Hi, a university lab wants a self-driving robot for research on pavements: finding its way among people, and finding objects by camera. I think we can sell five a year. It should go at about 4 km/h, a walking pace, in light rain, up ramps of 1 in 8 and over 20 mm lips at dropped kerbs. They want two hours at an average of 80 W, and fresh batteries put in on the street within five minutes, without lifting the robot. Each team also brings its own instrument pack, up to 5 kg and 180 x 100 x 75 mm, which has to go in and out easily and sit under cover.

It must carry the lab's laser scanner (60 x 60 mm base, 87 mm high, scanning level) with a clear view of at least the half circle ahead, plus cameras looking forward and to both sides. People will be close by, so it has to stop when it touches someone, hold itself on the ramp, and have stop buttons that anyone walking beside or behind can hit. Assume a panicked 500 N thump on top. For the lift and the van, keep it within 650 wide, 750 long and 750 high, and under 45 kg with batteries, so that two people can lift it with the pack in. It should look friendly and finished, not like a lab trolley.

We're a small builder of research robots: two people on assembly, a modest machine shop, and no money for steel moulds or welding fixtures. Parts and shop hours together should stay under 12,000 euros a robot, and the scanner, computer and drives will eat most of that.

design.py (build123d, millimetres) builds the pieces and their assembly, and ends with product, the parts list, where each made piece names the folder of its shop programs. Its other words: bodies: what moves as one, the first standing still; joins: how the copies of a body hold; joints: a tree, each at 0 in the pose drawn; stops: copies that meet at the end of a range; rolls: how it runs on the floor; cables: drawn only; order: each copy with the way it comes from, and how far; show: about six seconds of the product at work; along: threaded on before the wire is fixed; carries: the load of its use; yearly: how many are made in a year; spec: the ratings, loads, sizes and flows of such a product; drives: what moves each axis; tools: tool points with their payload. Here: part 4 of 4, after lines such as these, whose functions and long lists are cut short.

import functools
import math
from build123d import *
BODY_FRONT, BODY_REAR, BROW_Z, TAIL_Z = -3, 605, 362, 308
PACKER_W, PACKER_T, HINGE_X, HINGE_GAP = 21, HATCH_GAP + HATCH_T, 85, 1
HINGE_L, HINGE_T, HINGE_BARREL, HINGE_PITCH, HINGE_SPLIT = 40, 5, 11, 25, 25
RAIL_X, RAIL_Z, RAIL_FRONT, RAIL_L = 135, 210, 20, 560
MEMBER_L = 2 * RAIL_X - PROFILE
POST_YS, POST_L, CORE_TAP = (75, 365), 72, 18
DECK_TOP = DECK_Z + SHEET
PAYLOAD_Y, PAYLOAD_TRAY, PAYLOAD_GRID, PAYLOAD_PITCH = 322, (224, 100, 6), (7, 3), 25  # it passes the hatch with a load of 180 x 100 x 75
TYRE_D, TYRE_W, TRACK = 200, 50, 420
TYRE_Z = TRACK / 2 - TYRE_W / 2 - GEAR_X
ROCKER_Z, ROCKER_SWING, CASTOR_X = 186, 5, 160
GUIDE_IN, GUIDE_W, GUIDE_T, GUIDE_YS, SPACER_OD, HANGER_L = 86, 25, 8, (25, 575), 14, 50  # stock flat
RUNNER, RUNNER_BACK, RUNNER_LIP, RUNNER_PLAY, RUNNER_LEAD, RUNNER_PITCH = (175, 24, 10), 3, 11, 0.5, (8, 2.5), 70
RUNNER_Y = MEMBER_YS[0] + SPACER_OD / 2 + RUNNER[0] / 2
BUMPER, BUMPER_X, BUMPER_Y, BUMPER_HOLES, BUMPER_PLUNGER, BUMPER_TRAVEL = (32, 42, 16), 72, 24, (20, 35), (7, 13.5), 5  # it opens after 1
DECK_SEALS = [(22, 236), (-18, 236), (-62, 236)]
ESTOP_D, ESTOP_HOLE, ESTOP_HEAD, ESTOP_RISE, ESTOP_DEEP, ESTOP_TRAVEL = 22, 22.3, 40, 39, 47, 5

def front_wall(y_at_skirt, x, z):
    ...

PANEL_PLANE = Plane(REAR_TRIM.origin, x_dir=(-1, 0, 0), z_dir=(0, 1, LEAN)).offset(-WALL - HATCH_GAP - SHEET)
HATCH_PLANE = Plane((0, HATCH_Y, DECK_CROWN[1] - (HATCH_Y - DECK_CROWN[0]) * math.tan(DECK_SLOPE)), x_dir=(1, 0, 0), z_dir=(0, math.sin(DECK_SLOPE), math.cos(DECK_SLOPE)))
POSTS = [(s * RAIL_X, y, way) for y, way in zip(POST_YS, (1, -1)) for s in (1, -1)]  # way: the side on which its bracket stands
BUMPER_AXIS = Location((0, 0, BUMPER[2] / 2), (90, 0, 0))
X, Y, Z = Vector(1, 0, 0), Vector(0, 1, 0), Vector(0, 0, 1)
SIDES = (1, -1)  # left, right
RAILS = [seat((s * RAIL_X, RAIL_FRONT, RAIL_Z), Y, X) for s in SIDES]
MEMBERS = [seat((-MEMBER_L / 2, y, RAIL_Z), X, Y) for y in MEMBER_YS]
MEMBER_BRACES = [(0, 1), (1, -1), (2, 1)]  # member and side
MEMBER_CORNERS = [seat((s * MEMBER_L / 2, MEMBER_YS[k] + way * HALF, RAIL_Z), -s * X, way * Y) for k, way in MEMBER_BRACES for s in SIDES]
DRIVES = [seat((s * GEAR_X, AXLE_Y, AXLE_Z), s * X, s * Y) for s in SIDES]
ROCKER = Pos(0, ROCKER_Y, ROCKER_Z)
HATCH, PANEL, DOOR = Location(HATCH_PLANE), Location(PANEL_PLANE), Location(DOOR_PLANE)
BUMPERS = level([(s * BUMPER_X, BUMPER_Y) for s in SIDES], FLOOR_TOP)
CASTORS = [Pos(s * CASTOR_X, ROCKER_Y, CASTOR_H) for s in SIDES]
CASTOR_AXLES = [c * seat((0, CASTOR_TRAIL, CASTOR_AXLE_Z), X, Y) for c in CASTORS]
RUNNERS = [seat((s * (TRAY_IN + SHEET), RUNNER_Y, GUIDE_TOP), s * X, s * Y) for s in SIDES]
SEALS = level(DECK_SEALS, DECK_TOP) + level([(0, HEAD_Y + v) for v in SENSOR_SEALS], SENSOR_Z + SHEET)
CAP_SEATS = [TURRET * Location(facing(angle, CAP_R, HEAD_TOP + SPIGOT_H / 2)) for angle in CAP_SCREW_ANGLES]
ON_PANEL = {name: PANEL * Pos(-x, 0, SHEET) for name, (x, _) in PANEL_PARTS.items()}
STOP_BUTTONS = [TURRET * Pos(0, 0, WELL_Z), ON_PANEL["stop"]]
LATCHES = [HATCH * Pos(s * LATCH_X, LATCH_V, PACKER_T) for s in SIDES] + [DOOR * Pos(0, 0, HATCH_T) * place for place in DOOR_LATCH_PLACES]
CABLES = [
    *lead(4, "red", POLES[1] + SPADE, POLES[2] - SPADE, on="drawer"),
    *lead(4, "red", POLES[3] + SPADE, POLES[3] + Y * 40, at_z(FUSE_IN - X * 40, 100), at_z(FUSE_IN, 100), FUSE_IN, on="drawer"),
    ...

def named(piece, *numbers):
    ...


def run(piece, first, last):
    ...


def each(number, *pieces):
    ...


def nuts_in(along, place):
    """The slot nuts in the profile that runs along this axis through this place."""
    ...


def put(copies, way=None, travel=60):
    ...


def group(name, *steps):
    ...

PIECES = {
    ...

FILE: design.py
    # Screws that go into metal have threadlocker, or a lock nut; the threadlocker isn't listed
    **{name: {"bought": code} for code, names in {
        "ISO7380 M4x8": ["Mount screw", "Latch screw"], "ISO7380 M4x10": ["Turret screw"], "ISO7380 M4x12": ["Door screw"], "ISO7380 M4x16": ["Runner screw", "Plug screw"],
        "ISO7380 M4x30": ["Fan screw"], "ISO7380 M5x12": ["Pillar screw"], "ISO7380 M6x10": ["Floor screw", "Panel screw"], "ISO7380 M6x12": ["Corner screw", "Socket screw"],
        "ISO7380 M6x16": ["Post screw", "Shell bracket screw"], "ISO7380 M6x20": ["Block screw"], "ISO7380 M6x25": ["Grip screw"],
        "ISO7380 M8x25": ["Castor screw"], "ISO7380 M8x16": ["Core screw"],
        "ISO4762 M3x8": ["Board screw", "Sensor screw"], "ISO4762 M4x8": ["Module screw"], "ISO4762 M4x25": ["Bump switch screw"], "ISO4762 M5x16": ["Gearhead screw"],
        "ISO4762 M6x16": ["Motor bracket screw", "Wheel screw", "Cheek screw"], "ISO4762 M6x18": ["Housing screw"], "ISO4762 M6x65": ["Guide screw"],
        "ISO10642 M4x10": ["Hatch screw", "Lid screw"], "ISO10642 M4x25": ["Hinge screw"], "ISO10642 M5x16": ["Strap screw"], "ISO10642 M6x20": ["Pad screw"], "ISO4026 M5x8": ["Pin set screw"],
        "ISO10511 M4": ["Lock nut"], "ISO7040 M6": ["Mount nut"], "ISO7040 M8": ["Castor nut"], "ISO7089 M4": ["Hinge washer"], "ISO7089 M6": ["Lug washer"],
        "CLINCH M4": ["Clinch nut"], "CLINCH M5": ["Strap nut", "Deck nut"], "STANDOFF M3x10": ["Standoff"]}.items() for name in names},
}

HANDS = {1: "left", 2: "right"}
DECK_UP, REAR_OUT = HATCH_PLANE.z_dir, PANEL_PLANE.z_dir
FRONT_OUT = front_wall(BODY_FRONT, 0, 0).z_dir


def wheel_body(k):
    return each(k, "Gearhead shaft", "Coupling hub", "Coupling spider", "Coupling key", "Wheel shaft", "Bearing inner ring", "Bearing spacer", "Hub spacer",
                "Wheel key", "Wheel hub", "Tyre", "Wheel washer", "Wheel screw") + each(k + 2, "Coupling hub", "Bearing inner ring")


def drive_joins(k):
    return [[f"Coupling hub-{k}", f"Gearhead shaft-{k}", "clamp"], [f"Coupling hub-{k + 2}", f"Wheel shaft-{k}", "clamp"], [f"Tyre-{k}", f"Wheel hub-{k}", "glue"],
            *[[f"Bearing inner ring-{n}", f"Wheel shaft-{k}", "press"] for n in (k, k + 2)]]


def drive_steps(k):
    out, four = X * SIDES[k - 1], (4 * k - 3, 4 * k)
    return [group(f"drive {k}",
                  put(f"Motor bracket-{k}"), put(each(k, "Gearhead", "Motor", "Brake", "Encoder", "Gearhead shaft"), -out), put(run("Gearhead screw", *four), out),
                  put(f"Coupling hub-{k}", out), put(f"Coupling spider-{k}", out),
                  group(f"housing {k}",
                        put(f"Bearing housing-{k}"),
                        group(f"shaft {k}", put(f"Wheel shaft-{k}"), put(each(k, "Bearing outer ring", "Bearing inner ring"), out), put(f"Bearing spacer-{k}", out),
                              put(each(k + 2, "Bearing outer ring", "Bearing inner ring"), out), put(f"Coupling key-{k}", Z)),
                        put(f"@shaft {k}", out, 80), put(f"Housing circlip-{k}", out), put(f"Coupling hub-{k + 2}", -out),
                        put(f"Hub spacer-{k}", out), put(f"Wheel key-{k}", Z)),
                  put(f"@housing {k}", out), put(run("Housing screw", *four), out, 120)),
            put(f"@drive {k}", out, 180), put(run("Motor bracket screw", *four), out, 130),
            group(f"wheel {k}", put(f"Wheel hub-{k}"), put(f"Tyre-{k}", -out)), put(f"@wheel {k}", out, 100), put(f"Wheel washer-{k}", out), put(f"Wheel screw-{k}", out)]


def member_steps(k):
    way = MEMBER_BRACES[k - 1][1]
    braces = [put(run(piece, 2 * k - 1, 2 * k), Y * way) for piece in ("Corner bracket", "Corner screw")]
    cheek = [put(f"Rocker cheek-{k - 1}", -Y * way), put(run("Cheek screw", 2 * k - 3, 2 * k - 2), -Y * way)] if k > 1 else []
    return [group(f"member {k}", put(f"Cross member-{k}"), put(nuts_in(X, MEMBERS[k - 1].position), X, MEMBER_L + 20), *braces, *cheek), put(f"@member {k}", -X)]


def post_steps(k):
    x, y, way = POSTS[k - 1]
    return [group(f"post {k}", put(f"Post-{k}"), put(nuts_in(Z, (x, y, 0)), Z, POST_L), *[put(copy, Y * way) for copy in each(len(MEMBER_CORNERS) + k, "Corner bracket", "Corner screw")]),
            put(f"@post {k}", Z, 100)]


def shell_mount_steps(k):
    return [put([*named("Shell mount plate", k, k + 4), f"Shell mount rubber-{k}"], Z), put(f"Mount nut-{k}", -Z), put(f"Shell lug-{k}", Z, 80),
            put(f"Lug washer-{k}", Z), put(f"Mount nut-{k + 4}", Z)]


def outrigger_steps(k):
    """The two brackets for the mounts and the one with the grip, on one side."""
    out = X * SIDES[k - 1]
    return [group(f"grip {k}", put(f"Shell bracket-{3 * k}"), put(f"Lifting grip-{k}", -Z), put(f"Grip screw-{k}", Z), put(f"Mount nut-{k + 8}", -Z, 30)),
            put(run("Shell bracket", 3 * k - 2, 3 * k - 1), out, 140), put(f"@grip {k}", out, 140), put(run("Shell bracket screw", 6 * k - 5, 6 * k), out, 140)]


def stop_button_steps(k, out):
    return [put(each(k, "Stop button body", "Stop button head"), out), put(f"Stop button nut-{k}", -out, 90), put(f"Stop button contacts-{k}", -out, 90)]


ORDER = [
    put("Rail-1"), put(nuts_in(Y, RAILS[0].position), Y, RAIL_L + 20),
    *[step for k in (1, 2, 3) for step in member_steps(k)], put(named("Corner screw", 11, 13, 15), -X, 150),
    group("right rail", put("Rail-2"), put(nuts_in(Y, RAILS[1].position), Y, RAIL_L + 20)), put("@right rail", -X), put(named("Corner screw", 12, 14, 16), X, 150),
    group("floor", put("Floor plate-1"), put(run("Standoff", 1, 12), -Z), put(run("Clinch nut", 1, 10), -Z), put(run("Grommet", 1, 3), Z)),
    put("@floor", Z), put(run("Floor screw", 1, 12), Z),
    *[put(each(k, "Bump stop stud", "Bump stop"), way) for k, way in enumerate((-Z, -Z, -Y, -Y), 1)],
    group("rocker", put("Pivot block-1"), put("Rocker bush-1", Y), put("Rocker bush-2", -Y), put("Rocker beam-1", -Z), put(run("Block screw", 1, 4), -Z),
          put(run("Castor pad", 1, 2), -Z), put(run("Pad screw", 1, 4), -Z),
          *[put(each(k, "Castor plate", "Castor fork", "Castor wheel"), -Z) for k in HANDS],
          put(named("Castor nut", 1, 3, 5, 7), Y), put(named("Castor nut", 2, 4, 6, 8), -Y), put(run("Castor screw", 1, 8), Z)),
    put("@rocker", -Z, 200), put("Rocker pin-1", Y, 180), put("Pin circlip-1", Y, 130), put("Pin circlip-2", -Y, 100), put(run("Pin set screw", 1, 2), -Z, 180),
    put("Drawer socket-1", -Z), put(run("Socket screw", 1, 2), -Z),
    put(run("Guide spacer", 1, 6), -Z, 200), put(run("Drawer guide", 1, 2), -Z, 160), put(run("Guide screw", 1, 6), -Z, 200),
    *drive_steps(1), *drive_steps(2), *outrigger_steps(1), *outrigger_steps(2),
    put(["Drive board-1", "Power board-1"], Z), put(run("Board screw", 1, 12), Z),
    put(each(1, "Computer converter", "Sensor converter", "Service hub"), Z), put(run("Module screw", 1, 6), Z),
    *[put(each(k, "Bump switch body", "Bump switch plunger"), Z) for k in HANDS], put(run("Bump switch screw", 1, 4), Z),
    *[step for k in (1, 2, 3, 4) for step in post_steps(k)], put(run("Post screw", 1, 4), Z, 100),
    group("computer", put("Computer-1"), *[put(each(k, "Mount foot", "Mount rubber", "Mount stud"), -Z) for k in (1, 2, 3, 4)]), put("@computer", Z, 100),
    put(run("Mount screw", 1, 4), -Z, 230),
    group("deck", put("Upper deck-1"), put(run("Clinch nut", 11, 12) + run("Deck nut", 1, 2), -Z), put(run("Cable seal", 1, 3), Z), put(each(1, "Gyro", "Antenna"), Z),
          put(run("Module screw", 7, 8), Z), put(run("Mast", 1, 2), Z), put(run("Core screw", 5, 6), -Z),
          group("lid", put("Board lid-1"), put(run("Clinch nut", 23, 26), -Z)), put("@lid", -Z), put(run("Lid screw", 1, 4), Z)),
    put("@deck", Z), put(run("Core screw", 1, 4), Z, 170), put("Payload tray-1", Z), put(run("Thumb screw", 1, 2), Z),
    group("panel", put("Rear panel-1"), put("Panel gasket-1", REAR_OUT), *stop_button_steps(2, REAR_OUT),
          *[step for body, nut in ((("Main switch body", "Main switch knob"), "Main switch nut"), (("Restart body", "Restart button"), "Restart nut"),
                                   (("Release body", "Release button"), "Release nut"), (("Charge socket",), "Charge socket nut"))
            for step in (put(each(1, *body), REAR_OUT), put(each(1, nut), -REAR_OUT))],
          put(each(1, "Fan frame", "Fan rotor"), -REAR_OUT), put("Fan filter-1", REAR_OUT), put(run("Fan screw", 1, 4), REAR_OUT), put(run("Lock nut", 1, 4), -REAR_OUT)),
    put("@panel", Y, 80), put(run("Panel screw", 1, 2), X), put(run("Panel screw", 3, 4), -X),
    group("drawer", put("Battery tray-1"), put(run("Clinch nut", 17, 19), -X, 30), put(run("Clinch nut", 20, 22), X, 30), put(run("Strap nut", 1, 2), -Z),
          *[step for k in HANDS for step in (put(f"Drawer runner-{k}", X * SIDES[k - 1]), put(run("Runner screw", 3 * k - 2, 3 * k), X * SIDES[k - 1]))],
          put("Tray pad-1", Z, 160), put(run("Grip pad", 1, 6), Z, 160), put("Battery-1", Z, 160), put("Battery-2", Z, 160),
          group("strap", put("Battery strap-1"), put(run("Grip pad", 7, 8) + run("Cable clip", 1, 4) + ["Main fuse-1"], -Z), put(run("Module screw", 9, 10), -Z),
                put("Drawer plug-1", Z), put(run("Plug screw", 1, 2), -Z),
                group("door", put("Battery door-1"), put(run("Grip pad", 9, 10), -REAR_OUT), *[put(each(k, "Latch barrel", "Latch plug"), REAR_OUT) for k in (3, 4)],
                      put(run("Latch nut", 3, 4), -REAR_OUT)),
                put("@door", REAR_OUT), put(run("Door screw", 1, 2), REAR_OUT)),
          put("@strap", Z), put(run("Strap screw", 1, 2), Z)),
    put("@drawer", Y, 640), put(run("Latch cam", 3, 4), -REAR_OUT, 30), put(run("Latch screw", 3, 4), -REAR_OUT, 30),
    group("scanner", put("Sensor plate-1"), put(run("Cable seal", 4, 5), Z),
          group("gutter", put("Gutter-1"), put(run("Insert", 8, 10) + ["Drain spigot-1"], Z)), put("@gutter", -Z), put(run("Turret screw", 8, 10), Z),
          put("Laser scanner-1", Z), put(run("Sensor screw", 1, 4), -Z), put(run("Pillar", 1, 2), Z, 100), put(run("Pillar screw", 1, 2), -Z)),
    put("@scanner", Z, 150), put(run("Core screw", 7, 8), Z, 150),
    group("cameras", put("Camera ring-1"), put("Crown socket-1", Z), put("Crown socket nut-1", -Z), *[put(each(k, "Camera", "Camera lens"), Z) for k in (1, 2, 3)],
          put(run("Sensor screw", 5, 10), -Z)),
    put("@cameras", Z), put(run("Pillar screw", 3, 4), Z),
    # The frame is the jig for the lugs: they stand on their mounts, and the shell is lowered on to their adhesive, on blocks under its skirt and shims at the buffers.
    *[step for k in (1, 2, 3, 4) for step in shell_mount_steps(k)],
    group("shell", put("Shell-1"), put("Number plate-1", FRONT_OUT), put(run("Recess insert", 1, 2), -Z, 290),
          group("head", put("Head-1"), put(run("Insert", 1, 4), -Z), *[put(f"Insert-{5 + k}", CAP_SEATS[k].z_axis.direction) for k in range(3)]),
          put("@head", Z), put(run("Turret screw", 1, 4), -Z, 420),
          group("hatch", put("Hatch-1"), put(run("Clinch nut", 13, 16), -DECK_UP), put("Hatch gasket-1", -DECK_UP),
                *[put(each(k, "Hinge fixed leaf", "Hinge moving leaf", "Hinge pin"), DECK_UP) for k in HANDS], put(run("Hatch screw", 1, 4), DECK_UP),
                *[put(each(k, "Latch barrel", "Latch plug"), DECK_UP) for k in HANDS], put(run("Latch nut", 1, 2), -DECK_UP)),
          put("Hinge packer-1", DECK_UP), put("@hatch", DECK_UP), put(run("Hinge screw", 1, 4), DECK_UP),
          put(run("Hinge washer", 1, 4), -DECK_UP, 380), put(run("Lock nut", 5, 8), -DECK_UP, 380), put(run("Latch cam", 1, 2), -DECK_UP, 380),
          put(run("Latch screw", 1, 2), -DECK_UP, 380)),
    put("@shell", Z, 570),
    group("cap", put("Cap-1"), *stop_button_steps(1, Z)), put("@cap", Z, 100), *[put(f"Turret screw-{5 + k}", CAP_SEATS[k].z_axis.direction) for k in range(3)],
]


def joint(name, on, place, axis, kind="hinge", **more):
    return {"name": name, "type": kind, "on": on, "moves": name, "at": list(place.position), "axis": list(axis), **more}


product = {
    "name": "Red autonomous pavement robot",
    "yearly": 5,
    "pieces": PIECES,

    "bodies": {
        "frame": ["Rail-1"],
        **{f"{hand} wheel": wheel_body(k) for k, hand in HANDS.items()},
        "rocker": ["Rocker beam-1", "Pivot block-1", *run("Block screw", 1, 4), *run("Rocker bush", 1, 2), *run("Castor pad", 1, 2), *run("Pad screw", 1, 4), *run("Castor plate", 1, 2),
                   *run("Castor screw", 1, 8), *run("Castor nut", 1, 8)],
        **{f"{hand} swivel": [f"Castor fork-{k}"] for k, hand in HANDS.items()},
        **{f"{hand} castor": [f"Castor wheel-{k}"] for k, hand in HANDS.items()},
        "hatch": ["Hatch-1", "Hatch gasket-1", *run("Hinge moving leaf", 1, 2), *run("Hatch screw", 1, 4), *run("Clinch nut", 13, 16), *run("Latch barrel", 1, 2), *run("Latch nut", 1, 2)],
        **{f"{hand} latch": each(k, "Latch plug", "Latch cam", "Latch screw") for k, hand in HANDS.items()},
        "drawer": [*each(1, "Battery tray", "Tray pad", "Battery strap", "Main fuse", "Drawer plug", "Battery door"), *run("Grip pad", 1, 10), *run("Cable clip", 1, 4),
                   *[copy for k in HANDS for copy in each(k, "Battery", "Drawer runner", "Strap nut", "Strap screw", "Plug screw", "Door screw")],
                   *run("Runner screw", 1, 6), *run("Clinch nut", 17, 22), *run("Module screw", 9, 10), *run("Latch barrel", 3, 4), *run("Latch nut", 3, 4)],
        **{f"{hand} door latch": each(k + 2, "Latch plug", "Latch cam", "Latch screw") for k, hand in HANDS.items()},
        **{f"{hand} bump switch": [f"Bump switch plunger-{k}"] for k, hand in HANDS.items()}, "release": ["Release button-1"],
        "crown stop": ["Stop button head-1"], "rear stop": ["Stop button head-2"], "main switch": ["Main switch knob-1"], "restart": ["Restart button-1"], "fan": ["Fan rotor-1"],
    },
    "joins": [
        *drive_joins(1), *drive_joins(2),
        *[[copy, "Pivot block-1", "press"] for copy in run("Rocker bush", 1, 2)],
        *[[copy, "Floor plate-1", "press"] for copy in run("Standoff", 1, 12) + run("Clinch nut", 1, 10)],
        *[[copy, "Upper deck-1", "press"] for copy in run("Clinch nut", 11, 12) + run("Deck nut", 1, 2)],
        *[[f"Cable seal-{k}", "Upper deck-1" if k <= len(DECK_SEALS) else "Sensor plate-1", "press"] for k in range(1, len(SEALS) + 1)],
        *[[copy, "Hatch-1", "press"] for copy in run("Clinch nut", 13, 16)],
        *[[copy, "Battery tray-1", "press"] for copy in run("Clinch nut", 17, 22) + run("Strap nut", 1, 2)],
        *[[copy, "Board lid-1", "press"] for copy in run("Clinch nut", 23, 26)],
        *[[copy, "Head-1", "glue"] for copy in run("Insert", 1, 7)],  # with epoxy, as resin doesn't melt
        *[[copy, "Gutter-1", "glue"] for copy in run("Insert", 8, 10) + ["Drain spigot-1"]],
        *[[copy, "Shell-1", "glue"] for copy in run("Shell lug", 1, 4) + run("Recess insert", 1, 2) + ["Number plate-1"]],
        ["Hatch gasket-1", "Hatch-1", "glue"], ["Panel gasket-1", "Rear panel-1", "glue"], ["Antenna-1", "Upper deck-1", "glue"],
        *[[copy, "Battery tray-1", "glue"] for copy in ["Tray pad-1", *run("Grip pad", 1, 6)]],
        *[[copy, "Battery strap-1", "glue"] for copy in run("Grip pad", 7, 8) + run("Cable clip", 1, 4)],
        *[[copy, "Battery door-1", "glue"] for copy in run("Grip pad", 9, 10)],
    ],
    "joints": [
        *[joint(f"{hand} wheel", "frame", DRIVES[k - 1] * Pos(0, 0, TYRE_Z + TYRE_W / 2), X) for k, hand in HANDS.items()],
        joint("rocker", "frame", ROCKER, Y, range=[-ROCKER_SWING, ROCKER_SWING]),  # it lets the castors follow uneven ground
        *[joint(f"{hand} swivel", "rocker", CASTORS[k - 1], Z) for k, hand in HANDS.items()],
        *[joint(f"{hand} castor", f"{hand} swivel", CASTOR_AXLES[k - 1], X) for k, hand in HANDS.items()],
        joint("hatch", "frame", HATCH * Pos(0, 0, PACKER_T + HINGE_BARREL / 2), X, range=[0, 100], after={"left latch": 90, "right latch": 90},
              holds_by=["Hinge fixed leaf-1", "Hinge moving leaf-1"]),
        *[joint(f"{hand} latch", "hatch", LATCHES[k - 1], DECK_UP * SIDES[k - 1], range=[0, 90], holds_by=each(k, "Latch barrel", "Latch plug")) for k, hand in HANDS.items()],
        joint("drawer", "frame", RUNNERS[0], Y, "slide", range=[0, GUIDE_YS[1] - RUNNER_Y + RUNNER[0] / 2], comes_out=True, after={"left door latch": 90, "right door latch": 90}),
        *[joint(f"{hand} door latch", "drawer", LATCHES[k + 1], REAR_OUT * SIDES[k - 1], range=[0, 90], holds_by=each(k + 2, "Latch barrel", "Latch plug")) for k, hand in HANDS.items()],
        *[joint(f"{hand} bump switch", "frame", BUMPERS[k - 1] * BUMPER_AXIS, Y, "slide", range=[0, BUMPER_TRAVEL]) for k, hand in HANDS.items()],  # the shell presses them
        *[joint(name, "frame", place, -place.z_axis.direction, "slide", range=[0, ESTOP_TRAVEL], holds_by=each(k + 1, "Stop button body", "Stop button head"))
          for k, (name, place) in enumerate(zip(("crown stop", "rear stop"), STOP_BUTTONS))],  # they latch when pressed and are twisted to let go
        joint("main switch", "frame", ON_PANEL["switch"], REAR_OUT, range=[0, 90], holds_by=each(1, "Main switch body", "Main switch knob")),
        *[joint(name, "frame", ON_PANEL[name], -REAR_OUT, "slide", range=[0, 2.5]) for name in ("restart", "release")],
        joint("fan", "frame", ON_PANEL["fan"], REAR_OUT),  # it runs whenever the main switch is on, so it is no controlled drive
    ],
    "stops": [{"joint": "rocker", "at": -s * ROCKER_SWING, "between": ["Rocker beam-1", f"Bump stop-{k + 1}"]} for k, s in enumerate(SIDES)],
    # The motor gives 0.18 N m steadily at 3.2 A and 0.47 at 8 A; the gears pass 78 % of it. With the payload, a slope of 8 degrees asks 3.2 N m of each wheel,
    # and pulling both castors up a step of 20 from rest asks 9.6 N m and a grip of 0.8 (7.8 N m and 0.7 without it); on wet ground it takes the step rolling.
    "drives": [{"joint": f"{hand} wheel", "by": each(k, "Gearhead", "Gearhead shaft"), "rated": 4, "peak": 11, "speed": 630, "brake": True} for k, hand in HANDS.items()],
    "tools": [{"on": "Payload tray-1", "at": [0, PAYLOAD_Y, DECK_TOP + PAYLOAD_TRAY[2]], "payload_kg": 5}],
    "carries": [{"on": ["Payload tray-1"], "newtons": 50}],
    "rolls": {"along": [0, -1, 0], "wheels": [[f"{hand} {wheel}", f"{tyre}-{k}"] for wheel, tyre in (("wheel", "Tyre"), ("castor", "Castor wheel")) for k, hand in HANDS.items()]},
    "cables": CABLES,
    "order": ORDER,
    "show": [
        {"move": {"roll": 700, "fan": 1440}, "seconds": 2},
        {"move": {"roll": 600, "left swivel": 180, "right swivel": -180}, "seconds": 0.8},
        {"move": {"roll": -100, "fan": 2880}, "seconds": 2},
        {"move": {"roll": 0, "left swivel": 0, "right swivel": 0}, "seconds": 0.8},
        {"move": {"crown stop": ESTOP_TRAVEL}, "seconds": 0.4},
    ],
    "spec": {"grams": 35000, "volts": 24, "watts": 80, "run_hours": 2},
}
